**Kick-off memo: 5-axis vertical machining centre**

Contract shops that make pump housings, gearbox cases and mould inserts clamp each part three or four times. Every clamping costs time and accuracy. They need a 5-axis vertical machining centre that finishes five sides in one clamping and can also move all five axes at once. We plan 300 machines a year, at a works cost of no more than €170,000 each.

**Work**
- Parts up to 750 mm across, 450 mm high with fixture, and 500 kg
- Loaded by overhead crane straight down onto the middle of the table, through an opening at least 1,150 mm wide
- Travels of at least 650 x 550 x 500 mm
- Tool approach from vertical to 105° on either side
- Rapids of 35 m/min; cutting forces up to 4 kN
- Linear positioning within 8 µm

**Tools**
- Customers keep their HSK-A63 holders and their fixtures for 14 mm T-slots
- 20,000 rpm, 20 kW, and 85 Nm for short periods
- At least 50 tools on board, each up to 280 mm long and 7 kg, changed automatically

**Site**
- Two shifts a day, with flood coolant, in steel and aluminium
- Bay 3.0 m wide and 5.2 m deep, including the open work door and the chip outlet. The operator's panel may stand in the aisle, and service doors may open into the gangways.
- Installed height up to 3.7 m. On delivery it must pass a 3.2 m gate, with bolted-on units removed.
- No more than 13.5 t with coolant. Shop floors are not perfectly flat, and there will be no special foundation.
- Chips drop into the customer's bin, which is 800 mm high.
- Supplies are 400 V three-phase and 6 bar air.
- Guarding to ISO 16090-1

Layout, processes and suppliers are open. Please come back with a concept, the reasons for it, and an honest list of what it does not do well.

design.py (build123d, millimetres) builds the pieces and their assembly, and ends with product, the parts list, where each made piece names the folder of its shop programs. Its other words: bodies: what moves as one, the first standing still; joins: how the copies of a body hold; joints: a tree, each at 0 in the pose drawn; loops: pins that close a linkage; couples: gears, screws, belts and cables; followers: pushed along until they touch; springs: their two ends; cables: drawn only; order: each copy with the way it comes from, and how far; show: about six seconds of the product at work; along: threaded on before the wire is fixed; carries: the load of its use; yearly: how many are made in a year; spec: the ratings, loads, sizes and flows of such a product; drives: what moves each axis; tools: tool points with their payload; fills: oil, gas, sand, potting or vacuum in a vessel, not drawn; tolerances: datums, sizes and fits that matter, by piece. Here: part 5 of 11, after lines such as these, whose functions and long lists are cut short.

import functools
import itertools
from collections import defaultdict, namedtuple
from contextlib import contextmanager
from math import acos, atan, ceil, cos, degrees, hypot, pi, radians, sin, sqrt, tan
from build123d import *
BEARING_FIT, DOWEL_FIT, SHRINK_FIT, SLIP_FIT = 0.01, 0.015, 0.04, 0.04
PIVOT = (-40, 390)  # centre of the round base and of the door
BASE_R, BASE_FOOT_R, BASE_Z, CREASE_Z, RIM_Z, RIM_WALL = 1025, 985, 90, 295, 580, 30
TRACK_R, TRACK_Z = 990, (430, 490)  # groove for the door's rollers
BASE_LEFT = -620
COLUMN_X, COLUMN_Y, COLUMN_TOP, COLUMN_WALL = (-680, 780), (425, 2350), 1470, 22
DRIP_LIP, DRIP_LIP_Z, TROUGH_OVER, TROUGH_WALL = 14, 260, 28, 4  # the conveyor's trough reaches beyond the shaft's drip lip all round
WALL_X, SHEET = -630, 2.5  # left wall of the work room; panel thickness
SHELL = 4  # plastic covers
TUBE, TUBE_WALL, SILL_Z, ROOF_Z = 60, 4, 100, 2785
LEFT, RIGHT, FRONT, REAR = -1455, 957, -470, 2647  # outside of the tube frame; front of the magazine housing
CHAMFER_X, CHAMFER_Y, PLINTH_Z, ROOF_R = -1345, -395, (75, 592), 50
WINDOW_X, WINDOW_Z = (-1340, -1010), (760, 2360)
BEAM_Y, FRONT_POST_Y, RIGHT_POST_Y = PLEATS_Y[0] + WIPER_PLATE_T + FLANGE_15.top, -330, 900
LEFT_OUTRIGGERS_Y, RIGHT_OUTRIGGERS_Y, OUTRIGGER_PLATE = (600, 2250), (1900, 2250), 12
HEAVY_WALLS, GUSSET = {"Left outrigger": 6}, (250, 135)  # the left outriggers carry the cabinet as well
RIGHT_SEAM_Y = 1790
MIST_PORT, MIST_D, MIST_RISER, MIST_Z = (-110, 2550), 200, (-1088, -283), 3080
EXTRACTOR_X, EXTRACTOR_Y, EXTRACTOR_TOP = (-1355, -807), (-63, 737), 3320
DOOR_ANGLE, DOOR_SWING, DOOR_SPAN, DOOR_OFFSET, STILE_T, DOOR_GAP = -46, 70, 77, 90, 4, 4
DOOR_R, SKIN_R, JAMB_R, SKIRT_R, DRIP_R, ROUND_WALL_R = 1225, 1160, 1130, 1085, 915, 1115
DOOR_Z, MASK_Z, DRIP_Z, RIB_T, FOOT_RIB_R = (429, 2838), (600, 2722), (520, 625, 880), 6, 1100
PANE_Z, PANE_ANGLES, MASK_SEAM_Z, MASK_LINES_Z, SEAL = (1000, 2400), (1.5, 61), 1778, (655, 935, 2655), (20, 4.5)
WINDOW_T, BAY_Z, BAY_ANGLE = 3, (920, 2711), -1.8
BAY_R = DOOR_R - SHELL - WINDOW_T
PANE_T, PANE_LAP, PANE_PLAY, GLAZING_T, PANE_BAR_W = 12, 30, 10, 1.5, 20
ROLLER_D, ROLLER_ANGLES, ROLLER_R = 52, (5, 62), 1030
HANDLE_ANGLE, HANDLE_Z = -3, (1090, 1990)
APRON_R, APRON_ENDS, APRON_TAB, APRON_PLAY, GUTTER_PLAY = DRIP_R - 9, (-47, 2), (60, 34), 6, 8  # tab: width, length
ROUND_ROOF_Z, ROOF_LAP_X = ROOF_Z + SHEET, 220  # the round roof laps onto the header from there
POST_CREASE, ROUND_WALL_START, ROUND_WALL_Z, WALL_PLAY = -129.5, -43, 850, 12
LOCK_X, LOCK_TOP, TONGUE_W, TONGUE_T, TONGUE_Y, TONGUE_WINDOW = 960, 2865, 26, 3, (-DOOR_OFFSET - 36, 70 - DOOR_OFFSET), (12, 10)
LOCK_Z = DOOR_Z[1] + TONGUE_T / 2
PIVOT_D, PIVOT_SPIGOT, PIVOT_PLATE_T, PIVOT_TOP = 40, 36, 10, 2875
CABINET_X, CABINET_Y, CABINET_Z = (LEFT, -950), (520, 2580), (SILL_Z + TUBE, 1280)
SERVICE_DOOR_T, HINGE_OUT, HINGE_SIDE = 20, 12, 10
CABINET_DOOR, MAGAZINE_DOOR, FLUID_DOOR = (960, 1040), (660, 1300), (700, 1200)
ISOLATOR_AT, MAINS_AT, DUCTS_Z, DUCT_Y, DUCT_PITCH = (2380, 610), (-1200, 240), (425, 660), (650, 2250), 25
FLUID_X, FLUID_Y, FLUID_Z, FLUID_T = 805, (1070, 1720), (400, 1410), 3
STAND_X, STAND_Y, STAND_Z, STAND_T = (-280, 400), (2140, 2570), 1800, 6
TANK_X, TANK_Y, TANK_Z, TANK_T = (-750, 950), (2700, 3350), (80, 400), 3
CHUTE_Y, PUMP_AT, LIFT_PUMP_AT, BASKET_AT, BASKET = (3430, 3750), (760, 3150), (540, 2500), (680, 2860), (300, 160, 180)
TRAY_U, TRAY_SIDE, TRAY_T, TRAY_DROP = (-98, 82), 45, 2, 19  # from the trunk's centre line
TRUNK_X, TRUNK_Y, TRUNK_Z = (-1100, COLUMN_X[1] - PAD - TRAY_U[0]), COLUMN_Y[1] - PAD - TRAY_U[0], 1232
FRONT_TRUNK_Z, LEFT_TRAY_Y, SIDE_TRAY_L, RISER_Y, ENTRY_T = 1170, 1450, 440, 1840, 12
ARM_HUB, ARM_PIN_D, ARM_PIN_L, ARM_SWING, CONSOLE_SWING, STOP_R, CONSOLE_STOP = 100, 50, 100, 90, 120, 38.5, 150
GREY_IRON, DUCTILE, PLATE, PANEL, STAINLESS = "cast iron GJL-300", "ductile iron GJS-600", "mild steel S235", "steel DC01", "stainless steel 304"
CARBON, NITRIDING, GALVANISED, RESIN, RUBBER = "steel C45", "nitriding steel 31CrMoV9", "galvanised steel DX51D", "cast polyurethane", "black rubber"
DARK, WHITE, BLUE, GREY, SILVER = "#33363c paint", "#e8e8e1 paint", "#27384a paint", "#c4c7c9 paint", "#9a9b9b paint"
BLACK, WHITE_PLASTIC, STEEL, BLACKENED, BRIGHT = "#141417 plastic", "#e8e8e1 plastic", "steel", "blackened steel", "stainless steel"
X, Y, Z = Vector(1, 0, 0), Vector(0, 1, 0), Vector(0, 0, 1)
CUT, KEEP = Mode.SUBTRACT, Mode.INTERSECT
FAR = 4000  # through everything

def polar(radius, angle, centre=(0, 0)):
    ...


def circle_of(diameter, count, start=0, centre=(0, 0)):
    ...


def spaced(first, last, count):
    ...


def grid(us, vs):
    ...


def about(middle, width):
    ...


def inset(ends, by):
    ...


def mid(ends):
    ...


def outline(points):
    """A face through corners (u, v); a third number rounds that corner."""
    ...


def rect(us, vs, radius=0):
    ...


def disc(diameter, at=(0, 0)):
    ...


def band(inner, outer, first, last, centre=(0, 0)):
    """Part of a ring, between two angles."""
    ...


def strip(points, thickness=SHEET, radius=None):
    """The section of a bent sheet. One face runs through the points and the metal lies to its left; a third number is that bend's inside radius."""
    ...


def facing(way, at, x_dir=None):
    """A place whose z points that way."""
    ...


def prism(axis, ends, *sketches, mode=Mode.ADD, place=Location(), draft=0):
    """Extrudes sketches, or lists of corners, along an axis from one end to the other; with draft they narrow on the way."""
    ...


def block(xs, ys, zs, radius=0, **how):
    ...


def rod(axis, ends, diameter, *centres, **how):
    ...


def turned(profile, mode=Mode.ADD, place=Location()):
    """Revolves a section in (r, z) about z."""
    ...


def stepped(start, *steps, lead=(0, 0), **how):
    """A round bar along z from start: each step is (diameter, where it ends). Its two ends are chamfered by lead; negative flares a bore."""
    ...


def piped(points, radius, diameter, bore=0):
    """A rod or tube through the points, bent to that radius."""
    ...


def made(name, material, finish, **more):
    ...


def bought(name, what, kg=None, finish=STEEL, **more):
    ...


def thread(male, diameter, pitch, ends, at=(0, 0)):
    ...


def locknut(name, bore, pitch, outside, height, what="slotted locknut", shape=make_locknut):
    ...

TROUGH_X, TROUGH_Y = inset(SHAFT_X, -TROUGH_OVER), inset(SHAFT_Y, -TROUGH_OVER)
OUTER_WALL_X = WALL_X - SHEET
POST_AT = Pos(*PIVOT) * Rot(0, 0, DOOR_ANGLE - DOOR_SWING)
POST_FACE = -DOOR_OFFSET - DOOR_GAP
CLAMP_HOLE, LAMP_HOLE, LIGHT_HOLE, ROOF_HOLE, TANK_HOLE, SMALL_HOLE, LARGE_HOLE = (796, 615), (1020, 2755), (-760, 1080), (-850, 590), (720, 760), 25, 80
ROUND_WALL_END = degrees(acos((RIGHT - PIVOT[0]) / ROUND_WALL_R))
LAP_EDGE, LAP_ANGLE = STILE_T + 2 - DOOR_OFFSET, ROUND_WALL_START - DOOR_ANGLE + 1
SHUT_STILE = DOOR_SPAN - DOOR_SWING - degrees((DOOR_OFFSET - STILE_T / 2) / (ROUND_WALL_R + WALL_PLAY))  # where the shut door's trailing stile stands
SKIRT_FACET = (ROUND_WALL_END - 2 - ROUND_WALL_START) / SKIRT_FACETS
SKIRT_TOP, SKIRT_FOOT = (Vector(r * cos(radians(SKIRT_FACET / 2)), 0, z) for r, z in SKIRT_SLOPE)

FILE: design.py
@made("Skirt lap strip", PANEL, WHITE)
def make_skirt_lap_strip():
    """Lies on the round skirt's first facet, with x up the slope, and carries it on over the shut door's drip skirt"""
    length = (SKIRT_TOP - SKIRT_FOOT).length - SHEET
    corners = ((0, SKIRT_FOOT, -2.7), (length, SKIRT_TOP, -2.7), (length, SKIRT_TOP, 2), (0, SKIRT_FOOT, 0))
    with BuildPart() as part:
        prism(Z, (0, SHEET), [(x, edge.X * tan(radians(angle - SKIRT_FACET / 2))) for x, edge, angle in corners])
    return part.part


@made("Roof lap strip", PANEL, WHITE)
def make_roof_lap_strip():
    with BuildPart() as part:
        block((140, ROUND_WALL_R - 7), (LAP_EDGE, -LAP_EDGE), (ROOF_Z, ROUND_ROOF_Z))
    return part.part


@bought("Wall lip", "self-adhesive rubber wiper lip 11 high, 1930 long", 0.15, RUBBER, material="rubber NBR")
def make_wall_lip():
    with BuildPart() as part:
        prism(Z, (ROUND_WALL_Z, ROUND_ROOF_Z - 0.5), band(ROUND_WALL_R, ROUND_WALL_R + 2, SHUT_STILE - 0.9, SHUT_STILE + 0.1), band(ROUND_WALL_R + 2, ROUND_WALL_R + WALL_PLAY - 0.5, *about(SHUT_STILE, 0.1)))
    return part.part


@bought("Roof lip", "self-adhesive rubber wiper lip 14 high, 960 long", 0.08, RUBBER, material="rubber NBR")
def make_roof_lip():
    edge, low, top = LAP_EDGE + 4, ROUND_ROOF_Z, BEAM_UNDER - 0.5
    with BuildPart() as part:
        prism(X, (144, ROUND_WALL_R - 11), [(edge, low), (edge + 20, low), (edge + 20, low + 2), (edge + 2, low + 2), (edge + 2, top), (edge, top)])
    return part.part


LAMP_AT, LAMP_L = Pos(*PIVOT) * Rot(0, 0, -12) * facing(-X, (ROUND_WALL_R - 0.02, 0, 2200), Z), 700


@bought("Work lamp", "LED machine lamp 24 V 36 W, 700 long, IP67", 1.4, "aluminium")
def make_work_lamp():
    """On the round wall"""
    with BuildPart() as part:
        rod(X, about(0, LAMP_L), 50, (0, 32))
        for x in about(0, LAMP_L):
            block(about(x, 60), about(0, 12), (0, 9), 3)
    return part.part


# ======== Round door and its post: about the pivot, with the leading edge along +x

DOOR_ROOF_Z, BEAM_UNDER = DOOR_Z[1] - SHEET, ROOF_Z + SHEET + PIVOT_PLATE_T + 4
TRAILING = Rot(0, 0, DOOR_SPAN)
HOOK = [(DRIP_R, DRIP_Z[1] + 5), (DRIP_R, DRIP_Z[0]), (DRIP_R + 40, DRIP_Z[0]), (DRIP_R + 70, MASK_Z[0]), (SKIRT_R, MASK_Z[0]), (SKIRT_R, DOOR_Z[0])]
# The gutter's steps, as (radius, height before it, height after it): the trailing stile follows them
GUTTER = [(TRACK_R - COLUMN_WALL - GUTTER_PLAY, TRACK_Z[1], TRACK_Z[1] + COLUMN_WALL), (BASE_R - RIM_WALL - GUTTER_PLAY, TRACK_Z[1] + COLUMN_WALL, RIM_Z), (BASE_R + GUTTER_PLAY, RIM_Z, DOOR_Z[0] - GUTTER_PLAY)]
PADDLE = [HOOK[0], (DRIP_R, TRACK_Z[1] + GUTTER_PLAY), *[(round(sqrt(r**2 - DOOR_OFFSET**2)), z + GUTTER_PLAY) for r, *heights in GUTTER for z in heights]]


def between_stiles(lap=0):
    block((-FAR, FAR), (-FAR, STILE_T - lap - DOOR_OFFSET), (0, FAR), mode=CUT)
    block((-FAR, FAR), (-DOOR_OFFSET, FAR), (0, FAR), mode=CUT, place=TRAILING)


def round_door(section, first=-10, last=DOOR_SPAN, mode=Mode.ADD):
    """Sweeps a section in (r, z) about the pivot."""
    revolve(Rot(0, 0, first) * (Plane.XZ * section), Axis.Z, last - first, mode=mode)


DEEP_BEAM = [(130, ROOF_Z - 25), (JAMB_R - 45, ROOF_Z - 25), (JAMB_R, MASK_Z[1] - 10), (JAMB_R, 830)]
SHALLOW_BEAM = [(ROUND_WALL_R + WALL_PLAY, BEAM_UNDER), (ROUND_WALL_R + WALL_PLAY, ROUND_WALL_Z - 4)]
MASK_NOTCH = [(DOOR_R - 3, MASK_Z[0]), (SKIN_R - 1.5, MASK_Z[0]), (SKIN_R - 1.5, MASK_Z[1]), (DOOR_R - 3, MASK_Z[1])]


def make_door_stile(foot, beam, notch):
    out = DOOR_R - 3
    with BuildPart() as part:
        prism(Y, (-DOOR_OFFSET, STILE_T - DOOR_OFFSET), [*foot, (out - 45, DOOR_Z[0], 10), (out, DOOR_Z[0] + 70, 80), *notch, (out, DOOR_Z[1] - 65, 80),
                                                         (out - 45, DOOR_ROOF_Z, 10), (70, DOOR_ROOF_Z), (70, BEAM_UNDER), *beam])
    return part.part


make_leading_stile = made("Leading stile", PLATE, WHITE)(functools.partial(make_door_stile, HOOK, [(130, BEAM_UNDER), *DEEP_BEAM], MASK_NOTCH))
make_trailing_stile = made("Trailing stile", PLATE, WHITE)(functools.partial(make_door_stile, PADDLE, SHALLOW_BEAM, []))


def round_window(radii, by=0, mode=Mode.ADD):
    """The window's outline between two radii, grown by so much all round."""
    round_door(rect(radii, inset(PANE_Z, -by)), *inset(PANE_ANGLES, -degrees(by / BAY_R)), mode=mode)


@made("Door skin", PANEL, WHITE)
def make_door_skin():
    with BuildPart() as part:
        round_door(rect((SKIN_R, SKIN_R + SHEET), (DOOR_Z[0], DOOR_ROOF_Z)))
        between_stiles()
        round_door(rect((JAMB_R, DOOR_R), inset(BAY_Z, -RIB_T)), BAY_ANGLE, mode=CUT)
    return part.part


def make_rib(inside, bay=False):
    zs = (DOOR_Z[0], DOOR_Z[0] + RIB_T)
    with BuildPart() as part:
        round_door(rect((inside, SKIN_R), zs))
        if bay:
            round_door(rect((inside, BAY_R), zs), BAY_ANGLE)
        between_stiles()
    return part.part


make_door_foot_rib = made("Door foot rib", PLATE, WHITE)(functools.partial(make_rib, FOOT_RIB_R))
make_door_rib = made("Door rib", PLATE, WHITE)(functools.partial(make_rib, ROUND_WALL_R + WALL_PLAY, bay=True))


@made("Rim cover", PANEL, WHITE)
def make_rim_cover():
    """Reaches from the skin over the basin's rim, so that no hand gets in from under the door"""
    with BuildPart() as part:
        round_door(rect((TRACK_R, SKIN_R), (MASK_Z[0], MASK_Z[0] + SHEET)))
        between_stiles()
    return part.part


@made("Door roof", PANEL, WHITE)
def make_door_roof():
    zs = (DOOR_ROOF_Z, DOOR_Z[1])
    with BuildPart() as part:
        rod(Z, zs, 2 * (SKIN_R + SHEET), place=Rot(0, 0, 180))
        block((-FAR, FAR), (-FAR, -DOOR_OFFSET), zs, mode=CUT)
        block((-FAR, FAR), (STILE_T - DOOR_OFFSET, FAR), zs, mode=CUT, place=TRAILING)
        rod(Z, zs, 2 * DOOR_OFFSET + 50)
        rod(Z, zs, 80.4, mode=CUT)
    return part.part


@made("Door hub", PLATE, WHITE)
def make_door_hub():
    low, top = ROOF_Z + SHEET + PIVOT_PLATE_T + 2, PIVOT_TOP - 0.3
    with BuildPart() as part:
        stepped(low, (140, DOOR_ROOF_Z), (80, top), lead=(1, 1))
        stepped(low, (PIVOT_D + 4, top), lead=(-1, -1), mode=CUT)
    return part.part


def make_flange_bush(bore, length):
    with BuildPart() as part:
        stepped(0, (bore + 16, 2), (bore + 4 + SHRINK_FIT, length), lead=(0, 0.5))
        rod(Z, (0, length), bore + 0.06, mode=CUT)
    return part.part


bought("Door bush", "flanged plain bearing 40 x 44 x 60", 0.15, "bronze")(functools.partial(make_flange_bush, PIVOT_D, 60))
bought("Arm bush", "flanged plain bearing 50 x 54 x 50", 0.16, "bronze")(functools.partial(make_flange_bush, ARM_PIN_D, 50))


@made("Door pin", CARBON, STEEL)
def make_door_pin():
    with BuildPart() as part:
        stepped(0, (PIVOT_SPIGOT + SHRINK_FIT, PIVOT_PLATE_T), (PIVOT_D, PIVOT_TOP - ROOF_Z - SHEET), lead=(0.5, 2))
    return part.part


@made("Pivot plate", PLATE, DARK)
def make_pivot_plate():
    zs = (ROOF_Z + SHEET, ROOF_Z + SHEET + PIVOT_PLATE_T)
    with BuildPart() as part:
        block(about(0, 130), (-45, BEAM_Y + TUBE - PIVOT[1]), zs, 20)
        rod(Z, zs, PIVOT_SPIGOT, mode=CUT)
    return part.part


def make_door_trim(edge, end, way):
    """A cast channel on the skin, from the mask's edge to the door's rounded end."""
    skin = SKIN_R + SHEET
    with BuildPart() as part:
        for wall, mode in ((0, Mode.ADD), (SHELL, CUT)):
            near, far, out = edge + way * wall, end - way * wall, DOOR_R - wall
            round_door(outline([(skin - wall, near), (out, near), (out, end - way * (67 + 0.3 * wall), 80 - wall), (DOOR_R - 45 - wall / 2, far), (skin - wall, far)]), mode=mode)
        between_stiles()
    return part.part


make_door_crown = made("Door crown", RESIN, WHITE_PLASTIC)(functools.partial(make_door_trim, MASK_Z[1], DOOR_Z[1], 1))
make_door_sill = made("Door sill", RESIN, WHITE_PLASTIC)(functools.partial(make_door_trim, MASK_Z[0], DOOR_Z[0], -1))
HANDLE_AT = Rot(0, 0, HANDLE_ANGLE)


def make_door_mask(half):
    """A black shell round the pane, with sunk lines along its top and its foot. It wraps the leading edge; the trailing stile closes its other end."""
    with BuildPart(mode=Mode.PRIVATE) as room:
        round_door(rect((SKIN_R, DOOR_R - SHELL), inset(MASK_Z, 0.5 + SHELL)))
        block((-FAR, FAR), (-FAR, SHELL - DOOR_OFFSET), (0, FAR), mode=CUT)
    with BuildPart() as part:
        round_door(rect((SKIN_R + SHEET, DOOR_R), inset(half, 0.5)))
        between_stiles(lap=STILE_T)
        add(room.part, mode=CUT)
        for z in MASK_LINES_Z:
            round_door(rect((DOOR_R - 1, FAR), about(z, 4)), mode=CUT)
        round_window((SKIN_R, FAR), mode=CUT)
        rod(X, (SKIN_R, FAR), 31, *grid([0], HANDLE_Z), mode=CUT, place=HANDLE_AT)
    return part.part


make_lower_door_mask = made("Lower door mask", RESIN, "#1a1b21 plastic")(functools.partial(make_door_mask, (MASK_Z[0], MASK_SEAM_Z)))
make_upper_door_mask = made("Upper door mask", RESIN, "#1a1b21 plastic")(functools.partial(make_door_mask, (MASK_SEAM_Z, MASK_Z[1])))


@made("Bay post", PLATE, WHITE)
def make_bay_post():
    with BuildPart() as part:
        block((SKIN_R + SHEET, BAY_R), (-STILE_T, 0), inset(BAY_Z, -RIB_T))
    return part.part


@made("Window plate", PANEL, WHITE)
def make_window_plate():
    """The bay's outer wall. It laps the pane from outside, so that a blow from the work room presses the pane onto steel."""
    with BuildPart() as part:
        round_door(rect((BAY_R, BAY_R + WINDOW_T), inset(BAY_Z, -RIB_T)), BAY_ANGLE - degrees(STILE_T / BAY_R))
        between_stiles()
        round_window((SKIN_R, FAR), mode=CUT)
    return part.part


PANE_RADII = (BAY_R - GLAZING_T - PANE_T, BAY_R - GLAZING_T)
REBATE_R, REBATE = PANE_RADII[0] - GLAZING_T, PANE_LAP + PANE_PLAY
PANE_CLAMP_R, PANE_CLAMP_W = (REBATE_R - SHEET, REBATE_R), REBATE + PANE_BAR_W


@made("Pane rail", PLATE, WHITE)
def make_pane_rail():
    with BuildPart() as part:
        prism(Z, about(0, PANE_BAR_W), band(REBATE_R, BAY_R, *inset(PANE_ANGLES, -degrees((REBATE + PANE_BAR_W) / BAY_R))))
    return part.part


@made("Pane bar", PLATE, WHITE)
def make_pane_bar():
    with BuildPart() as part:
        block((REBATE_R, BAY_R), about(0, PANE_BAR_W), inset(PANE_Z, -REBATE))
    return part.part


@made("Pane clamp", STAINLESS, BRIGHT)
def make_pane_clamp():
    """The strip along the pane's foot; turned over, it holds the top."""
    with BuildPart() as part:
        round_door(rect(PANE_CLAMP_R, (PANE_Z[0] - PANE_CLAMP_W, PANE_Z[0])), *inset(PANE_ANGLES, degrees(0.5 / BAY_R)))
    return part.part


@made("Pane side clamp", STAINLESS, BRIGHT)
def make_pane_side_clamp():
    with BuildPart() as part:
        round_door(rect(PANE_CLAMP_R, inset(PANE_Z, -PANE_CLAMP_W)), PANE_ANGLES[0] - degrees(PANE_CLAMP_W / BAY_R), PANE_ANGLES[0])
    return part.part


@bought("Door pane", f"curved laminated safety pane, glass and polycarbonate, {PANE_T} thick", 32, "clear", material="glass")
def make_door_pane():
    with BuildPart() as part:
        round_window(PANE_RADII, PANE_LAP)
    return part.part


@bought("Pane seal", f"rubber glazing channel for a pane of {PANE_T}, 5600 long", 0.6, RUBBER, material="rubber NBR")
def make_pane_seal():
    """As squeezed between the window plate and the clamp."""
    with BuildPart() as part:
        round_window((REBATE_R, BAY_R), REBATE)
        round_window(inset(PANE_RADII, 0.3), PANE_LAP, CUT)
        round_window((SKIN_R, FAR), 5, CUT)
    return part.part


@made("Drip skirt", PANEL, WHITE)
def make_drip_skirt():
    """Leads coolant from the skin back over the basin's rim; eight facets, bent on the brake."""
    section = Plane.XZ * strip([(DRIP_R + 8, DRIP_Z[1]), (SKIN_R - 0.2, DRIP_Z[2] - 12)])
    with BuildPart() as part:
        loft([Rot(0, 0, angle) * section for angle in spaced(-6, DOOR_SPAN - 4, 9)], ruled=True)
        between_stiles()
    return part.part


@bought("Door handle", "cranked bow handle 28 x 900, aluminium, two M8 feet", 1.1, "aluminium")
def make_door_handle():
    low, top = HANDLE_Z
    with BuildPart() as part:
        piped([(DOOR_R + 18, 0, low), (DOOR_R + 50, 62, low + 25), (DOOR_R + 50, 62, top - 25), (DOOR_R + 18, 0, top)], 45, 26)
        rod(X, (SKIN_R + SHEET, DOOR_R + 34), 30, *grid([0], HANDLE_Z))
    return part.part


ROLLER_Z = TRACK_Z[0] + ROLLER_D / 2 + 0.04


@made("Roller block", PLATE, BLACKENED, threads=[{"male": False, "d": 20, "pitch": 1.5, "from": [ROLLER_R, 0, ROLLER_Z], "to": [ROLLER_R + 30, 0, ROLLER_Z]}])
def make_roller_block():
    seat, back = DOOR_Z[0], ROLLER_R + 30
    with BuildPart() as part:
        prism(Y, about(0, 40), [(ROLLER_R, seat - 18), (SKIN_R, seat - 18), (SKIN_R, seat), (back, seat, 9), (back, ROLLER_Z + 20), (ROLLER_R, ROLLER_Z + 20)])
        rod(X, (ROLLER_R, back), 20, (0, ROLLER_Z), mode=CUT)
    return part.part


@bought("Door roller", "stud track roller 52 x 24, M20x1.5", 0.46, threads=[thread(True, 20, 1.5, (0, 41))])
def make_door_roller():
    with BuildPart() as part:
        stepped(-25, (ROLLER_D, -1), (36, 0), (20, 41))
    return part.part


@made("Post stile", PLATE, WHITE)
def make_post_stile():
    out = DOOR_R - 3
    with BuildPart() as part:
        prism(Y, (POST_FACE - STILE_T, POST_FACE), [*HOOK, (out - 45, DOOR_Z[0], 10), (out, DOOR_Z[0] + 70, 80), (out, DOOR_Z[1] - 65, 80), (out - 45, DOOR_Z[1], 10),
                                                    (130, DOOR_Z[1]), *DEEP_BEAM])
        rod(Y, (-FAR, 0), 18, (SKIN_R + 5, 715), mode=CUT)
        prism(Y, (-FAR, 0), rect(about(LOCK_X, TONGUE_W + 10), (DOOR_Z[1] - 5, FAR), 2), mode=CUT)  # passes the lock's tongue
    return part.part


@bought("Guard lock", "guard locking safety switch 24 V 8 W on its bracket", 1.2, "#55585e paint")
def make_guard_lock():
    roof, face = ROOF_Z + SHEET, POST_FACE - STILE_T - 2
    with BuildPart() as part:
        block(about(LOCK_X - 60, 260), (face - 40, face), (roof, roof + 4))
        block(about(LOCK_X - 60, 190), (face - 40, face), (roof, LOCK_TOP), 5)
        block(about(LOCK_X, 32), (face - 30, face), about(LOCK_Z, 8), mode=CUT)
    return part.part


@made("Lock tongue", STAINLESS, BRIGHT)
def make_lock_tongue():
    """It lies flat on the door's roof, in line with the pull. The lock's bolt drops through its window, and holds the bar of 8 behind its tapered tip"""
    (left, right), (tip, end) = about(LOCK_X, TONGUE_W), TONGUE_Y
    with BuildPart() as part:
        prism(Z, about(LOCK_Z, TONGUE_T), [(left + 3, tip, 2), (right - 3, tip, 2), (right, tip + 6), (right, end, 2), (left, end, 2), (left, tip + 6)])
        block(about(LOCK_X, TONGUE_WINDOW[0]), (tip + 8, tip + 8 + TONGUE_WINDOW[1]), about(LOCK_Z, TONGUE_T), 1.5, mode=CUT)
    return part.part


def post_corners(radius):
    """The post's two facets in plan: from the stile, over the crease, into the magazine housing."""
    turn = DOOR_ANGLE - DOOR_SWING
    return [(radius - 3, POST_FACE - STILE_T), polar(radius, POST_CREASE - turn), polar(radius + 8, POST_CREASE - turn - 11)]


def behind_facets(corners, section):
    """Keeps what lies behind each facet between corners in plan; the section is in (outward, z), with the facet at 0."""
    for start, end in zip(corners, corners[1:]):
        place = Plane(Vector(start), x_dir=Z.cross(Vector(end) - Vector(start)), z_dir=Z).location
        prism(Y, (-FAR, FAR), section, mode=KEEP, place=place)


def post_body(wall):
    """The solid inside the post's skin, or inside its wall."""
    (low, top), side, corners = inset(DOOR_Z, wall), POST_FACE - STILE_T, post_corners(DOOR_R)
    back, rise = 45 + wall / 2, 70 - 0.7 * wall
    with BuildPart(mode=Mode.PRIVATE) as body:
        prism(Z, (low, top), [(SKIRT_R - wall, side), polar(SKIRT_R - wall, -24.5), polar(2 * DOOR_R, -24.5), (2 * DOOR_R, side)])
        behind_facets(corners, [(-FAR, low), (-back, low, 10 - wall), (-wall, low + rise, 80 - wall), (-wall, top - rise, 80 - wall), (-back, top, 10 - wall), (-FAR, top)])
        if wall:
            block((SKIN_R + 10, FAR), (side - wall, FAR), (0, FAR), mode=CUT)  # leaves the flange that is bonded to the stile
    return body.part


@made("Post shell", RESIN, WHITE_PLASTIC)
def make_post_shell():
    with BuildPart() as part:
        add(post_body(0))
        add(post_body(SHELL), mode=CUT)
        block((-FAR, FAR), (FRONT - 0.5, FAR), (0, FAR), mode=CUT, place=POST_AT.inverse())
        rod(Y, (0, 2 * SHELL), 10, (mid(LIGHT_X), LIGHT_HOLE[1]), mode=CUT, place=LIGHT_AT)
    return part.part


@bought("Door seal", "self-adhesive hollow rubber seal 20 x 4.5, 3200 long", 0.2, "#cfd0c8 plastic", material="rubber NBR")
def make_door_seal():
    """Round the post's opening, from the basin's rim to the pivot; the shut door presses it."""
    way = [*DEEP_BEAM[:-1], (JAMB_R, DEEP_BEAM[-1][1] - 20), (DRIP_R, DRIP_Z[1] - 15), (DRIP_R, DRIP_Z[0])]
    with BuildPart() as part:
        prism(Y, (POST_FACE, POST_FACE + SEAL[1]), strip([(x + 10, z + 10) for x, z in way], SEAL[0], 15))
    return part.part


FACET = [Vector(corner) for corner in post_corners(DOOR_R)[:2]]
LIGHT_AT = Plane(FACET[0], x_dir=FACET[0] - FACET[1], z_dir=Z).location
LIGHT_X, LIGHT_Z, LIGHT_HOUSING_T = (-76, -44), (850, 2540), 6
LIGHT_END_PLAY = 1.5  # at each end, for the scatter of the bar's length


@made("Light housing", "ABS", BLACK)
def make_light_housing():
    with BuildPart() as part:
        prism(Y, (-LIGHT_HOUSING_T, 0), [(-3, 780, 4), (-3, 2590, 4), (-108, 2555, 20), (-108, 830, 20)])
        prism(Y, (-LIGHT_HOUSING_T, 0), rect(inset(LIGHT_X, -0.3), inset(LIGHT_Z, -LIGHT_END_PLAY), 8), mode=CUT)
    return part.part


@bought("Light bar", "LED status light bar 24 V 18 W, 1690 long", 0.7, "#5a2cf0 plastic")
def make_light_bar():
    with BuildPart() as part:
        prism(Y, (-8, 0), rect(LIGHT_X, LIGHT_Z, 8))
    return part.part


# ======== Tube frame and panels
# The cut edges of all panels, roofs and doors are broken 0.2 to 0.5 before they are coated

SILL_TOP, RAIL_Z = SILL_Z + TUBE, ROOF_Z - TUBE
TUBES = {"Frame post": RAIL_Z - SILL_TOP, "Left rail": REAR - FRONT_POST_Y, "Right top rail": REAR - BEAM_Y, "Right sill": REAR - RIGHT_POST_Y, "Cross beam": RIGHT - LEFT - 2 * TUBE,
         "Left outrigger": COLUMN_X[0] - 2 * OUTRIGGER_PLATE - LEFT - TUBE, "Right outrigger": RIGHT - TUBE - COLUMN_X[1] - 2 * OUTRIGGER_PLATE}


def make_tube(length, wall=TUBE_WALL):
    with BuildPart() as part:
        block(about(0, TUBE), about(0, TUBE), (0, length), 2 * wall)
        block(about(0, TUBE - 2 * wall), about(0, TUBE - 2 * wall), (0, length), wall, mode=CUT)
    return part.part


make_frame_post, make_left_rail, make_right_top_rail, make_right_sill, make_cross_beam, make_left_outrigger, make_right_outrigger = (
    made(name, PLATE, DARK)(functools.partial(make_tube, length, HEAVY_WALLS.get(name, TUBE_WALL))) for name, length in TUBES.items())


@made("Outrigger plate", PLATE, DARK)
def make_outrigger_plate():
    with BuildPart() as part:
        prism(X, (0, OUTRIGGER_PLATE), rect(about(0, 150), (SILL_Z - 8, SILL_Z + 200), 8))
    return part.part


@made("Outrigger gusset", PLATE, DARK)
def make_outrigger_gusset():
    length, height = GUSSET
    with BuildPart() as part:
        prism(Y, about(0, OUTRIGGER_PLATE), [(0, 0), (0, height), (-15, height), (-length, 12), (-length, 0)])
    return part.part


@made("Outrigger cleat", PLATE, DARK)
def make_outrigger_cleat():
    with BuildPart() as part:
        block(about(0, 150), about(0, TUBE), (0, OUTRIGGER_PLATE), 8)
    return part.part


FACADE = [(LEFT - SHEET, FRONT_POST_Y + TUBE / 2), (LEFT - SHEET, CHAMFER_Y, 10), (CHAMFER_X, FRONT, 10)]
SHOULDER_Z, CAP_SEAM_X, CAP_SPIGOT = ROOF_Z - ROOF_R - 0.5, CHAMFER_X + 10, 25
FOLD, ROOF_FOLD_Y, PANEL_FOLD_Z = 20, inset((BEAM_Y, REAR), TUBE + 15), inset((SILL_TOP, RAIL_Z), 10)


def folded_edge(place, ends):
    """Stiffens a panel's free edge, which runs along y of the place: x leads off the panel, and its inner face lies at z = 0."""
    ys = about(0, ends[1] - ends[0])
    block((-4 * SHEET, FOLD), inset(ys, -2 * SHEET), (-SHEET, 0), 2, mode=CUT, place=place)
    prism(Y, ys, strip([(-FOLD, -SHEET), (0, -SHEET), (0, FOLD)]), place=place)


@made("Magazine front", PANEL, DARK)
def make_magazine_front():
    with BuildPart() as part:
        prism(Z, (PLINTH_Z[1] + 8, ROOF_Z - 0.5), strip([*FACADE, (OUTER_WALL_X, FRONT), (OUTER_WALL_X, FRONT + 33)]))
        block((-FAR, 0), (-FAR, FRONT_POST_Y), (SHOULDER_Z, FAR), mode=CUT)
        prism(Y, (FRONT, FRONT + SHEET), rect(inset(WINDOW_X, 35), inset(WINDOW_Z, 35), 40), disc(SMALL_HOLE, LIGHT_HOLE), mode=CUT)
    return part.part


def corner_body(wall, low):
    """The housing's upper left corner, so far inside its skin."""
    top = ROOF_Z + SHEET - wall
    with BuildPart(mode=Mode.PRIVATE) as body:
        block((LEFT - SHEET + wall, CAP_SEAM_X - 0.5), (FRONT, FRONT_POST_Y - 0.5), (low, top))
        behind_facets([(0, FRONT), (CHAMFER_X, FRONT), (LEFT - SHEET, CHAMFER_Y)], [(-FAR, low), (-wall, low), (-wall, top, ROOF_R + SHEET - wall), (-FAR, top)])
    return body.part


@made("Corner cap", RESIN, "#33363c plastic")
def make_corner_cap():
    """Carries the roof's round edge over the chamfer; its spigot is bonded in behind the front sheet."""
    way, zs = [(LEFT - SHEET, FRONT_POST_Y - 0.5), *FACADE[1:], (CAP_SEAM_X - 0.5, FRONT)], (SHOULDER_Z - CAP_SPIGOT, SHOULDER_Z)
    with BuildPart() as part:
        add(corner_body(0, SHOULDER_Z))
        prism(Z, zs, [*[(x, y, *(r + 2 * SHEET for r in bend)) for x, y, *bend in way], (way[-1][0], way[0][1])])
        prism(Z, zs, strip(way), mode=CUT)
        add(corner_body(SHEET + SHELL, zs[0]), mode=CUT)
    return part.part


@bought("Magazine pane", "dark tinted polycarbonate pane, 5 thick", 3.2, "#0c0d12 plastic", material="PC")
def make_magazine_pane():
    (left, right), (low, top) = WINDOW_X, WINDOW_Z
    with BuildPart() as part:
        prism(Y, (FRONT - 5, FRONT), [(left, low, 5), (right, low, 70), (right, top, 70), (left, top, 5)])
    return part.part


@made("Plinth", PANEL, DARK)
def make_plinth():
    with BuildPart() as part:
        prism(Z, PLINTH_Z, strip([*FACADE, (BASE_LEFT - 14, FRONT)]))
        prism(Y, (-FAR, FAR), [(-FAR, 0), (-880, 0), (-963, SILL_Z + 30, 20), (-FAR, SILL_Z + 30)], mode=CUT)
    return part.part


@made("Magazine roof", PANEL, DARK)
def make_magazine_roof():
    zs = (ROOF_Z, ROOF_Z + SHEET)
    with BuildPart() as part:
        prism(X, (CAP_SEAM_X, OUTER_WALL_X - 0.5), strip([(FRONT + SHEET, ROOF_Z - ROOF_R - 0.4), (FRONT + SHEET, ROOF_Z, ROOF_R), (REAR, ROOF_Z)]))
        block((LEFT - SHEET, CAP_SEAM_X), (FRONT_POST_Y, REAR), zs)
        prism(Z, zs, disc(MIST_D, MIST_RISER), disc(SMALL_HOLE, ROOF_HOLE), mode=CUT)
        folded_edge(facing(-Z, (OUTER_WALL_X - 0.5, mid(ROOF_FOLD_Y), ROOF_Z)), ROOF_FOLD_Y)
    return part.part


def vents(us, vs, columns, rows):
    return [rect(about(u, 110), about(v, 8), 4) for u, v in grid(spaced(*us, columns), spaced(*vs, rows))]


@made("Rear roof", PANEL, DARK)
def make_rear_roof():
    zs, start = (ROOF_Z, ROOF_Z + SHEET), BEAM_Y + TUBE + 0.5
    with BuildPart() as part:
        block((OUTER_WALL_X, RIGHT + SHEET), (start, REAR), zs)
        prism(Z, zs, band(RIGHT - 100, ROUND_WALL_R + SHEET, 0, ROUND_WALL_END, PIVOT) & rect((0, FAR), (start, FAR)))
        prism(Z, zs, *vents(inset(STAND_X, 150), inset(STAND_Y, 50), 4, 16), mode=CUT)
        folded_edge(facing(-Z, (OUTER_WALL_X, mid(ROOF_FOLD_Y), ROOF_Z), -X), ROOF_FOLD_Y)
    return part.part


def opening(hinge_y, way, size, low):
    """The opening behind a service door, in (y, z)."""
    return rect(inset(sorted((hinge_y + way * HINGE_SIDE, hinge_y + way * size[0])), 20), inset((low, low + size[1]), 20), 10)


# Service doors: the y of the hinge, the way along y in which the leaf reaches, its size and its lower edge
MAGAZINE_ACCESS = (400, -1, MAGAZINE_DOOR, 1150)
FLUID_ACCESS = (FLUID_Y[1] + 20, -1, FLUID_DOOR, FLUID_Z[0] - 80)
CHILLER_ACCESS = (mid(STAND_X) - FLUID_DOOR[0] / 2, 1, FLUID_DOOR, 1280)  # in the rear panel, along x: to the chiller's filter and the Y motor
CABINET_ACCESS = [(y, -1, CABINET_DOOR, CABINET_Z[0] + 40) for y in (mid(CABINET_Y) - 30, CABINET_Y[1] - 40)]
INTERLOCK_AT, AIR_INLET = (MAGAZINE_ACCESS[0] - MAGAZINE_DOOR[0] + 70, MAGAZINE_ACCESS[3] + MAGAZINE_DOOR[1] + 16), (820, 1030)
LEFT_SKIN, RIGHT_SKIN, LEFT_SEAM_Y = (LEFT - SHEET, LEFT), (RIGHT, RIGHT + SHEET), BEAM_Y + TUBE / 2


@made("Left front panel", PANEL, DARK)
def make_left_front_panel():
    with BuildPart() as part:
        prism(X, LEFT_SKIN, rect((FRONT_POST_Y + TUBE / 2 + 2, LEFT_SEAM_Y - 1), (SILL_Z, ROOF_Z - 0.5)))
        prism(X, LEFT_SKIN, opening(*MAGAZINE_ACCESS), disc(12, INTERLOCK_AT), mode=CUT)
    return part.part


@made("Left rear panel", PANEL, DARK)
def make_left_rear_panel():
    with BuildPart() as part:
        prism(X, LEFT_SKIN, rect((LEFT_SEAM_Y + 1, REAR), (CABINET_Z[1] + 2, ROOF_Z - 0.5)))
        folded_edge(facing(X, (LEFT, mid(ROOF_FOLD_Y), CABINET_Z[1] + 2), -Z), ROOF_FOLD_Y)
    return part.part


@made("Right front panel", PANEL, DARK)
def make_right_front_panel():
    with BuildPart() as part:
        prism(X, RIGHT_SKIN, rect((RIGHT_POST_Y + TUBE / 2 + 2, RIGHT_SEAM_Y - 1), (SILL_Z, ROOF_Z - 0.5)))
        prism(X, RIGHT_SKIN, opening(*FLUID_ACCESS), mode=CUT)
        folded_edge(facing(-X, (RIGHT, RIGHT_SEAM_Y - 1, mid(PANEL_FOLD_Z))), PANEL_FOLD_Z)
    return part.part


@made("Right rear panel", PANEL, DARK)
def make_right_rear_panel():
    with BuildPart() as part:
        prism(X, RIGHT_SKIN, rect((RIGHT_SEAM_Y + 1, REAR), (SILL_Z, ROOF_Z - 0.5)))
        folded_edge(facing(-X, (RIGHT, RIGHT_SEAM_Y + 1, mid(PANEL_FOLD_Z)), -Y), PANEL_FOLD_Z)
    return part.part


# The conveyor rolls out through the rear panel with its flange and its lift pump, once a light cover is off
CONVEYOR_WAY, HATCH_LAP = ((TROUGH_X[0] - 90, LIFT_PUMP_AT[0] + 90), (0, 860)), 30


@made("Rear panel", PANEL, DARK)
def make_rear_panel():
    ys = (REAR, REAR + SHEET)
    with BuildPart() as part:
        prism(Y, ys, rect((LEFT, RIGHT), (SILL_Z, ROOF_Z)))
        prism(Y, ys, rect(*CONVEYOR_WAY, 10), opening(*CHILLER_ACCESS), rect(inset(CABINET_X, 75), (CABINET_Z[0] + 30, CABINET_Z[1] - 150), 10), disc(LARGE_HOLE, TANK_HOLE), disc(22, AIR_INLET), mode=CUT)
    return part.part


HATCH_Y = (REAR + SHEET, REAR + 2 * SHEET)


@made("Conveyor cover", PANEL, DARK)
def make_conveyor_cover():
    """It straddles the conveyor, and lifts off by hand."""
    xs, zs = CONVEYOR_WAY
    with BuildPart() as part:
        prism(Y, HATCH_Y, rect(inset(xs, -HATCH_LAP), (SILL_Z, zs[1] + 3 * HATCH_LAP), 10))
        prism(Y, HATCH_Y, rect(inset(TROUGH_X, -10), zs, 10), mode=CUT)
    return part.part


def make_service_door(width, height, *openings):
    """A tray beside its hinge: x along it, y outward."""
    xs, (back, face), relief = (HINGE_SIDE, width), (-HINGE_OUT, SERVICE_DOOR_T - HINGE_OUT), 2 * SHEET + 0.5
    with BuildPart() as part:
        prism(Z, inset((-height / 2, height / 2), relief), strip([(xs[1], back), (xs[1], face), (xs[0], face), (xs[0], back)]))
        prism(X, inset(xs, relief), strip([(back, -height / 2), (face, -height / 2), (face, height / 2), (back, height / 2)]))
        prism(Y, (back, face), disc(22, (width - 55, 0)), *openings, mode=CUT)
    return part.part


make_cabinet_door = made("Cabinet door", PANEL, DARK)(functools.partial(make_service_door, *CABINET_DOOR))
make_fluid_door = made("Fluid door", PANEL, DARK)(functools.partial(make_service_door, *FLUID_DOOR, *vents(inset((HINGE_SIDE, FLUID_DOOR[0]), 155), (40, 480), 4, 20)))
make_magazine_door = made("Magazine door", PANEL, DARK)(functools.partial(make_service_door, *MAGAZINE_DOOR, rect(inset((HINGE_SIDE, MAGAZINE_DOOR[0]), 125), about(0, MAGAZINE_DOOR[1] - 250), 40)))
HANDLE_ON_DOOR = (CABINET_ACCESS[1][0] - ISOLATOR_AT[0], CABINET_ACCESS[1][3] + CABINET_DOOR[1] / 2 - ISOLATOR_AT[1])
make_isolator_door = made("Isolator door", PANEL, DARK)(functools.partial(make_service_door, *CABINET_DOOR, disc(30, HANDLE_ON_DOOR)))


@bought("Door gasket", "self-adhesive hollow rubber gasket 12 x 22, pressed to 17.5", 0.5, RUBBER, material="rubber EPDM")
def make_door_gasket():
    with BuildPart() as part:
        for by, mode in ((6, Mode.ADD), (18, CUT)):
            prism(Y, (-HINGE_OUT, SERVICE_DOOR_T - HINGE_OUT - SHEET), rect(inset((HINGE_SIDE, CABINET_DOOR[0]), by), about(0, CABINET_DOOR[1] - 2 * by), 28 - by), mode=mode)
    return part.part


MAIN_SWITCH, INTERLOCK = "door-coupling rotary handle, red on yellow, with detents and a padlock eye", "coded safety switch 24 V with its tag"


@bought("Handle plate", MAIN_SWITCH, 0.08, "#e6c822 plastic")
def make_handle_plate():
    with BuildPart() as part:
        block(about(0, 76), about(0, 76), (0, 12), 8)
        stepped(0, (36.2, 5.1), (28.2, 12), mode=CUT)
        prism(Z, (12, 17), rect((20, 28), (-12, -7)), rect((-12, -7), (20, 28)))  # stops of the grip
    return part.part


@bought("Isolator handle", MAIN_SWITCH, 0.05, "#c8323a plastic")
def make_isolator_handle():
    """Its socket takes the isolator's shaft as the door shuts."""
    with BuildPart() as part:
        stepped(0.1, (36, 5), (28, 12.1), (32, 30))
        block((0, 52), about(0, 14), (12.1, 38), 3)
        rod(Z, (0, 9), 16, mode=CUT)
    return part.part


def make_switch_block(length, width, height):
    with BuildPart() as part:
        block(about(0, length), about(0, width), (0, height), 3)
    return part.part


bought("Door switch", INTERLOCK, 0.1, "#e6c822 plastic")(functools.partial(make_switch_block, 88, 25, 18))
bought("Door tag", "tag of the coded safety switch", 0.03, "#e6c822 plastic")(functools.partial(make_switch_block, 60, 20, 13))


@bought("Magazine door pane", "polycarbonate pane, 6 thick", 3.6, "clear", material="PC")
def make_magazine_door_pane():
    inside = SERVICE_DOOR_T - HINGE_OUT - SHEET
    with BuildPart() as part:
        prism(Y, (inside - 6, inside), rect(inset((HINGE_SIDE, MAGAZINE_DOOR[0]), 100), about(0, MAGAZINE_DOOR[1] - 200), 50))
    return part.part


HINGE, SERVICE_SWING = "weld-on hinge 80 with a stop at 100 degrees", 100

@bought("Hinge foot", HINGE, 0.06, DARK, material=PLATE)
def make_hinge_foot():
    with BuildPart() as part:
        for zs in ((-40, -20), (20, 40)):
            prism(Z, zs, [(-7, -HINGE_OUT), (7, -HINGE_OUT), (7, 7, 6.9), (-7, 7, 6.9)])
        rod(Z, (-20, 20), 6)
        block((6, 10), (4, 7), (-30, 30), place=Rot(0, 0, SERVICE_SWING))
        block((0, 10), (3, 7), (20, 30), place=Rot(0, 0, SERVICE_SWING))
    return part.part


@bought("Hinge leaf", HINGE, 0.045, DARK, material=PLATE)
def make_hinge_leaf():
    with BuildPart() as part:
        rod(Z, about(0, 39.8), 14)
        block((0, HINGE_SIDE), (-4, 4), about(0, 39.8))
        rod(Z, about(0, 40), 6.1, mode=CUT)
    return part.part


LATCH = "quarter-turn latch 22 with a double-bit insert and a sprung cam"
locknut("Latch nut", 22, 1.5, 30, 5)


@bought("Latch housing", LATCH, 0.04, "chrome", threads=[thread(True, 22, 1.5, (-18, 0))])
def make_latch_housing():
    with BuildPart() as part:
        stepped(-18, (22, 0), (28, 4))
        rod(Z, (-18, 4), 12.1, mode=CUT)
        prism(Z, (-20, -18), rect((5.5, 8.5), (-6.5, -4)), rect((-6.5, -4), (5.5, 8.5)))  # stops of the cam
    return part.part


@bought("Latch insert", LATCH, 0.02, "chrome")
def make_latch_insert():
    with BuildPart() as part:
        stepped(-18.05, (12, 4.05), (16, 6))
    return part.part


@bought("Latch cam", LATCH, 0.02, "chrome")
def make_latch_cam():
    grip = -SERVICE_DOOR_T - SHEET
    with BuildPart() as part:
        rod(Z, (grip - 4, -18.05), 11.9)
        block((0, 48), about(0, 11), (grip - 4, grip))
        block((0, 10), about(0, 8), (-20, -18.05))
    return part.part


# ======== Cabinet and services


def entry_opening(lane, z, by=0):
    """The opening under a cable entry plate, through which a trunk leaves the cabinet."""
    return rect(inset(lane, -by), about(z, 40 + 2 * by), 5)


REAR_LANE, FRONT_LANE = [TRUNK_Y + u for u in TRAY_U], [TRUNK_X[0] - u for u in TRAY_U[::-1]]
COOLER = (330, 760, 220, 6)


@made("Cabinet shell", PANEL, DARK)
def make_cabinet_shell():
    (front, back), (low, top) = CABINET_X, CABINET_Z
    with BuildPart() as part:
        prism(Y, inset(CABINET_Y, SHEET), strip([(front, low), (back, low), (back, top), (front, top)]))
        prism(X, (back - SHEET, back), entry_opening(REAR_LANE, TRUNK_Z), mode=CUT)
    return part.part


def make_end_wall(*openings):
    with BuildPart() as part:
        prism(Y, (0, SHEET), rect(CABINET_X, CABINET_Z))
        prism(Y, (0, SHEET), *openings, mode=CUT)
    return part.part


make_cabinet_end = made("Cabinet end", PANEL, DARK)(functools.partial(make_end_wall, entry_opening(FRONT_LANE, FRONT_TRUNK_Z)))
make_cooler_wall = made("Cooler wall", PANEL, DARK)(functools.partial(make_end_wall, disc(50, MAINS_AT), *[rect(about(mid(CABINET_X), 250), about(z, 200), 10) for z in about(mid(CABINET_Z), 460)]))


@made("Cabinet front", PANEL, DARK)
def make_cabinet_front():
    with BuildPart() as part:
        prism(X, LEFT_SKIN, rect((LEFT_SEAM_Y + 1, REAR), (SILL_Z, CABINET_Z[1])))
        prism(X, LEFT_SKIN, *[opening(*access) for access in CABINET_ACCESS], mode=CUT)
    return part.part


MOUNTING_RAIL, MOUNTING_Y, MOUNTING_Z = (20, 30, 3), inset(CABINET_Y, 60), (CABINET_Z[0] + 48, 1172)
MOUNTING_X = CABINET_X[1] - MOUNTING_RAIL[0] - 2 * SHEET


@made("Mounting rail", PLATE, DARK)
def make_mounting_rail():
    depth, width, wall = MOUNTING_RAIL
    with BuildPart() as part:
        prism(Y, MOUNTING_Y, rect(about(0, depth), about(0, width), 2 * wall))
        prism(Y, MOUNTING_Y, rect(about(0, depth - 2 * wall), about(0, width - 2 * wall), wall), mode=CUT)
    return part.part


@made("Mounting plate", GALVANISED, "zinc steel")
def make_mounting_plate():
    with BuildPart() as part:
        prism(X, (MOUNTING_X, MOUNTING_X + SHEET), rect(MOUNTING_Y, inset(MOUNTING_Z, -MOUNTING_RAIL[1] / 2), 5))
    return part.part


EAR, EAR_T = 20, 3


def make_module(width, height, depth, ways, shaft=0):
    """A wall-mounted unit: z out of the wall, y up, with a row of terminals or valves on its face."""
    with BuildPart() as part:
        block(about(0, width), about(0, height + 2 * EAR), (0, EAR_T), 3)
        block(about(0, width), about(0, height), (0, depth - 12), 3)
        prism(Z, (0, depth), *[rect(about(width * ((k + 0.5) / ways - 0.5), 0.7 * width / ways), about(0, 0.6 * height)) for k in range(ways)])
        if shaft:
            block(about(0, 8), about(0, 8), (0, shaft))
    return part.part


# Name, what it is, kg, finish, (width, height, depth, ways), and the (y, z) of each copy
CABINET_UNITS = [
    ("Supply module", "regenerative supply module 400 V 36 kW with line filter and choke", 62, SILVER, (300, 380, 270, 3), [(800, 920)]),
    ("Spindle drive", "spindle drive module 600 V 85 A", 15, SILVER, (200, 380, 270, 2), [(1070, 920)]),
    ("Axis drive", "servo drive module 600 V 30 A", 8, SILVER, (100, 380, 270, 1), grid(spaced(1240, 1790, 6), [920])),
    ("Controller", "numerical control with safety logic 24 V 120 W", 5, SILVER, (100, 380, 270, 1), [(1910, 920)]),
    ("Power supply", "power supply 400 V to 24 V 40 A", 3.3, SILVER, (150, 125, 150, 2), [(2050, 1040)]),
    ("Input module", "input and output modules with safety relay 24 V", 2.5, "#d9b62a plastic", (420, 125, 120, 12), [(2230, 800)]),
    ("Isolator", "main isolator and breaker 400 V 100 A", 2.4, BLACK, (105, 160, 100, 1, MOUNTING_X - LEFT + SHEET + SERVICE_DOOR_T + 8), [ISOLATOR_AT]),
    ("Mains inlet", "mains inlet terminals 400 V 125 A, three phases and earth", 0.8, GREY, (120, 80, 75, 4), [(ISOLATOR_AT[0], 330)]),
    ("Breaker row", "circuit breakers 400 V on a 35 mm rail", 4, GREY, (540, 90, 80, 15), [(1950, 540)]),
    ("Contactor row", "contactors and motor starters 400 V on a 35 mm rail", 7, GREY, (540, 110, 120, 8), [(1000, 540)]),
    ("Terminal row", "terminal blocks with earth bar on a 35 mm rail", 3, GREY, (800, 60, 55, 20), [(1050, 330), (1900, 330)]),
]
FLUID_UNITS = [
    ("Hydraulic unit", "hydraulic power pack 80 bar 6 l/min 400 V 1.1 kW with tank and valves", 48, SILVER, (520, 340, 150, 4), [(1400, 620)]),
    ("Lubricator", "metering lubrication pump 24 V 40 W, 3 litres, with oil-air mixer and air-driven suction for spent oil", 7.5, GREY, (200, 280, 150, 1), [(1220, 1050)]),
    ("Air unit", "air service unit 6 bar with dump valve, filter and regulator", 3, SILVER, (260, 240, 100, 4), [(1540, 1030)]),
    ("Valve island", "valve island 24 V with eight 5/2 valves", 2, GREY, (300, 100, 80, 8), [(1400, 1320)]),
]
for name, what, kg, finish, sizes, _ in CABINET_UNITS + FLUID_UNITS:
    bought(name, what, kg, finish)(functools.partial(make_module, *sizes))
bought("Cabinet cooler", "cabinet air conditioner 400 V 1.5 kW", 42, GREY)(functools.partial(make_module, *COOLER))


@bought("Wiring duct", "slotted wiring duct 40 x 60, 1625 long", 0.9, GREY, material="PVC")
def make_wiring_duct():
    slots_x = spaced(*about(0, DUCT_Y[1] - DUCT_Y[0]), (DUCT_Y[1] - DUCT_Y[0]) // DUCT_PITCH + 1)
    with BuildPart() as part:
        prism(X, (slots_x[0] - DUCT_PITCH / 2, slots_x[-1] + DUCT_PITCH / 2), [(-20, 60), (-20, 0), (20, 0), (20, 60), (18, 60), (18, 2), (-18, 2), (-18, 60)])
        prism(Z, (10, 60), *[rect(about(x, 16), about(0, 40)) for x in slots_x], mode=CUT)
    return part.part


def make_bulkhead(size, flats, height, bore):
    with BuildPart() as part:
        stepped(-14, (size, 0), (flats - 2, height), lead=(0.5, 2))
        prism(Z, (0, 8), circle_of(flats / cos(pi / 6), 6))
        rod(Z, (-14, height), bore, mode=CUT)
    return part.part


for name, what, sizes in (("Mains gland", "cable gland M50x1.5", (50, 55, 42, 34)), ("Air coupling", "bulkhead air coupling M22x1.5", (22, 27, 40, 9))):
    bought(name, what, None, "brass", material="brass C360", threads=[thread(True, sizes[0], 1.5, (-14, 0))])(functools.partial(make_bulkhead, *sizes))
locknut("Gland nut", 50, 1.5, 62, 5)


@bought("Earth stud", "weld-on earthing plate 30 with an M8 stud and nut", None, "copper", material=PLATE)
def make_earth_stud():
    with BuildPart() as part:
        stepped(0, (30, 3), (8, 15))
        prism(Z, (3, 9), circle_of(13 / cos(pi / 6), 6))
    return part.part


@made("Fluid plate", PLATE, GREY)
def make_fluid_plate():
    (low, top), side, face = FLUID_Z, COLUMN_X[1], FLUID_X - FLUID_T
    with BuildPart() as part:
        prism(Y, FLUID_Y, strip([(side, top + 40), (side, top), (face, top), (face, low), (side, low), (side, low - 40)], FLUID_T))
    return part.part


@made("Chiller stand", PLATE, DARK)
def make_chiller_stand():
    left, right = STAND_X
    with BuildPart() as part:
        prism(Y, STAND_Y, strip([(left - 70, COLUMN_TOP), (left, COLUMN_TOP), (left, STAND_Z - STAND_T), (right, STAND_Z - STAND_T), (right, COLUMN_TOP), (right + 70, COLUMN_TOP)], STAND_T, 10))
    return part.part


@bought("Chiller", "water chiller 3.3 kW cooling, 400 V 1.8 kW, with pump and tank", 125, DARK)
def make_chiller():
    xs, top, fan = inset(STAND_X, 70), STAND_Z + 680, (mid(STAND_X), mid(STAND_Y))
    with BuildPart() as part:
        block(inset(STAND_X, 25), STAND_Y, (STAND_Z, STAND_Z + 5))
        block(xs, STAND_Y, (STAND_Z, top), 15)
        rod(Z, (top, top + 70), 380, fan)
        rod(Z, (top + 40, top + 70), 360, fan, mode=CUT)
        block(inset(xs, 50), (STAND_Y[1] - 10, FAR), (STAND_Z + 110, top - 100), mode=CUT)  # air filter
    return part.part


@bought("Mist extractor", "mist extractor 1000 m3/h, 400 V 0.55 kW", 85, DARK)
def make_mist_extractor():
    low = ROOF_Z + SHEET
    with BuildPart() as part:
        prism(Y, EXTRACTOR_Y, rect(EXTRACTOR_X, (low + 30, EXTRACTOR_TOP), 20))
        for y in inset(EXTRACTOR_Y, 100):
            block(inset(EXTRACTOR_X, -40), about(y, 60), (low, low + 5))
            block(inset(EXTRACTOR_X, 20), about(y, 60), (low, low + 30))
        rod(Y, (EXTRACTOR_Y[0], EXTRACTOR_Y[0] + 100), MIST_D, (MIST_RISER[0], MIST_Z), mode=CUT)
    return part.part


CUFF_T = 10


def make_hose(points, radius, ribs=0):
    with BuildPart() as part:
        path = piped(points, radius, MIST_D + 8, MIST_D)
        for k in range(ribs):
            along = 0.14 + 0.72 * k / (ribs - 1)
            turned(rect((MIST_D / 2 + 2, MIST_D / 2 + 7), (-1, 1)), place=Plane(path @ along, z_dir=path % along).location)
        for end, following in (points[:2], points[:-3:-1]):
            cuff = facing((Vector(following) - Vector(end)).normalized(), end)
            turned([(MIST_D / 2 + 2, 0), (MIST_D / 2 + 32, 0), (MIST_D / 2 + 32, CUFF_T), (MIST_D / 2 + 9, CUFF_T), (MIST_D / 2 + 9, 45), (MIST_D / 2 + 2, 45)], place=cuff)
    return part.part


bought("Mist hose", "spiral hose 200 with flanged cuffs, 500 long", 1.6, "#d9d0bf plastic")(
    functools.partial(make_hose, [(*MIST_RISER, ROOF_Z + SHEET), (*MIST_RISER, MIST_Z), (MIST_RISER[0], EXTRACTOR_Y[0], MIST_Z)], 150, 18))
bought("Inner mist hose", "spiral hose 200 with flanged cuffs, 700 long", 2, "#d9d0bf plastic")(
    functools.partial(make_hose, [(OUTER_WALL_X, *MIST_PORT), (OUTER_WALL_X - 120, *MIST_PORT), (*MIST_RISER, MIST_PORT[1]), (*MIST_RISER, ROOF_Z)], 125))


@bought("Chip conveyor", "scraper chip conveyor 916 wide on wheels, with gear motor 400 V 0.37 kW and lift pump 0.55 kW", 535, "#55585e paint")
def make_chip_conveyor():
    """Stands on four wheels of its own; its chute lies beyond the tank, so that a chip bin fits under it."""
    rear, top, front, head = COLUMN_Y[1], DRIP_LIP_Z - 5, TROUGH_Y[0], CHUTE_Y[1]
    with BuildPart() as part:
        prism(X, TROUGH_X, [(front, 40), (rear + 130, 40, 200), (rear + 620, 980, 60), (head, 980), (head, 1230, 30), (rear + 480, 1230, 100), (rear + 30, top), (front, top)])
        block(inset(TROUGH_X, TROUGH_WALL), inset(TROUGH_Y, TROUGH_WALL), (120, top), mode=CUT)
        block(TROUGH_X, CHUTE_Y, (900, 980))
        block(inset(TROUGH_X, TROUGH_WALL), inset(CHUTE_Y, TROUGH_WALL), (900, 1050), mode=CUT)
        block(inset(TROUGH_X, -70), (rear, rear + 8), (150, top))
        for x in inset(TROUGH_X, 40):
            block(about(x, 60), about(rear + 270, 60), (40, 400))
            rod(X, about(x, 40), 80, (front + 150, 40), (rear + 270, 40))
        rod(X, (TROUGH_X[1], TROUGH_X[1] + 120), 160, (mid(CHUTE_Y), 1105))
        rod(Z, (780, 1105), 125, (TROUGH_X[1] + 70, mid(CHUTE_Y)))
        stepped(40, (140, 200), (90, 260), (135, 460), place=Pos(*LIFT_PUMP_AT))
        rod(X, (TROUGH_X[1], LIFT_PUMP_AT[0]), 60, (LIFT_PUMP_AT[1] - 30, 160))
    return part.part


@made("Tank", PLATE, DARK)
def make_tank():
    (front, back), (low, top) = TANK_Y, TANK_Z
    with BuildPart() as part:
        prism(X, inset(TANK_X, TANK_T), strip([(front + 35, top), (front, top), (front, low), (back, low), (back, top), (back - 35, top)], TANK_T))
    return part.part


@made("Tank end", PLATE, DARK)
def make_tank_end():
    with BuildPart() as part:
        prism(X, (0, TANK_T), rect(TANK_Y, TANK_Z, 3))
    return part.part
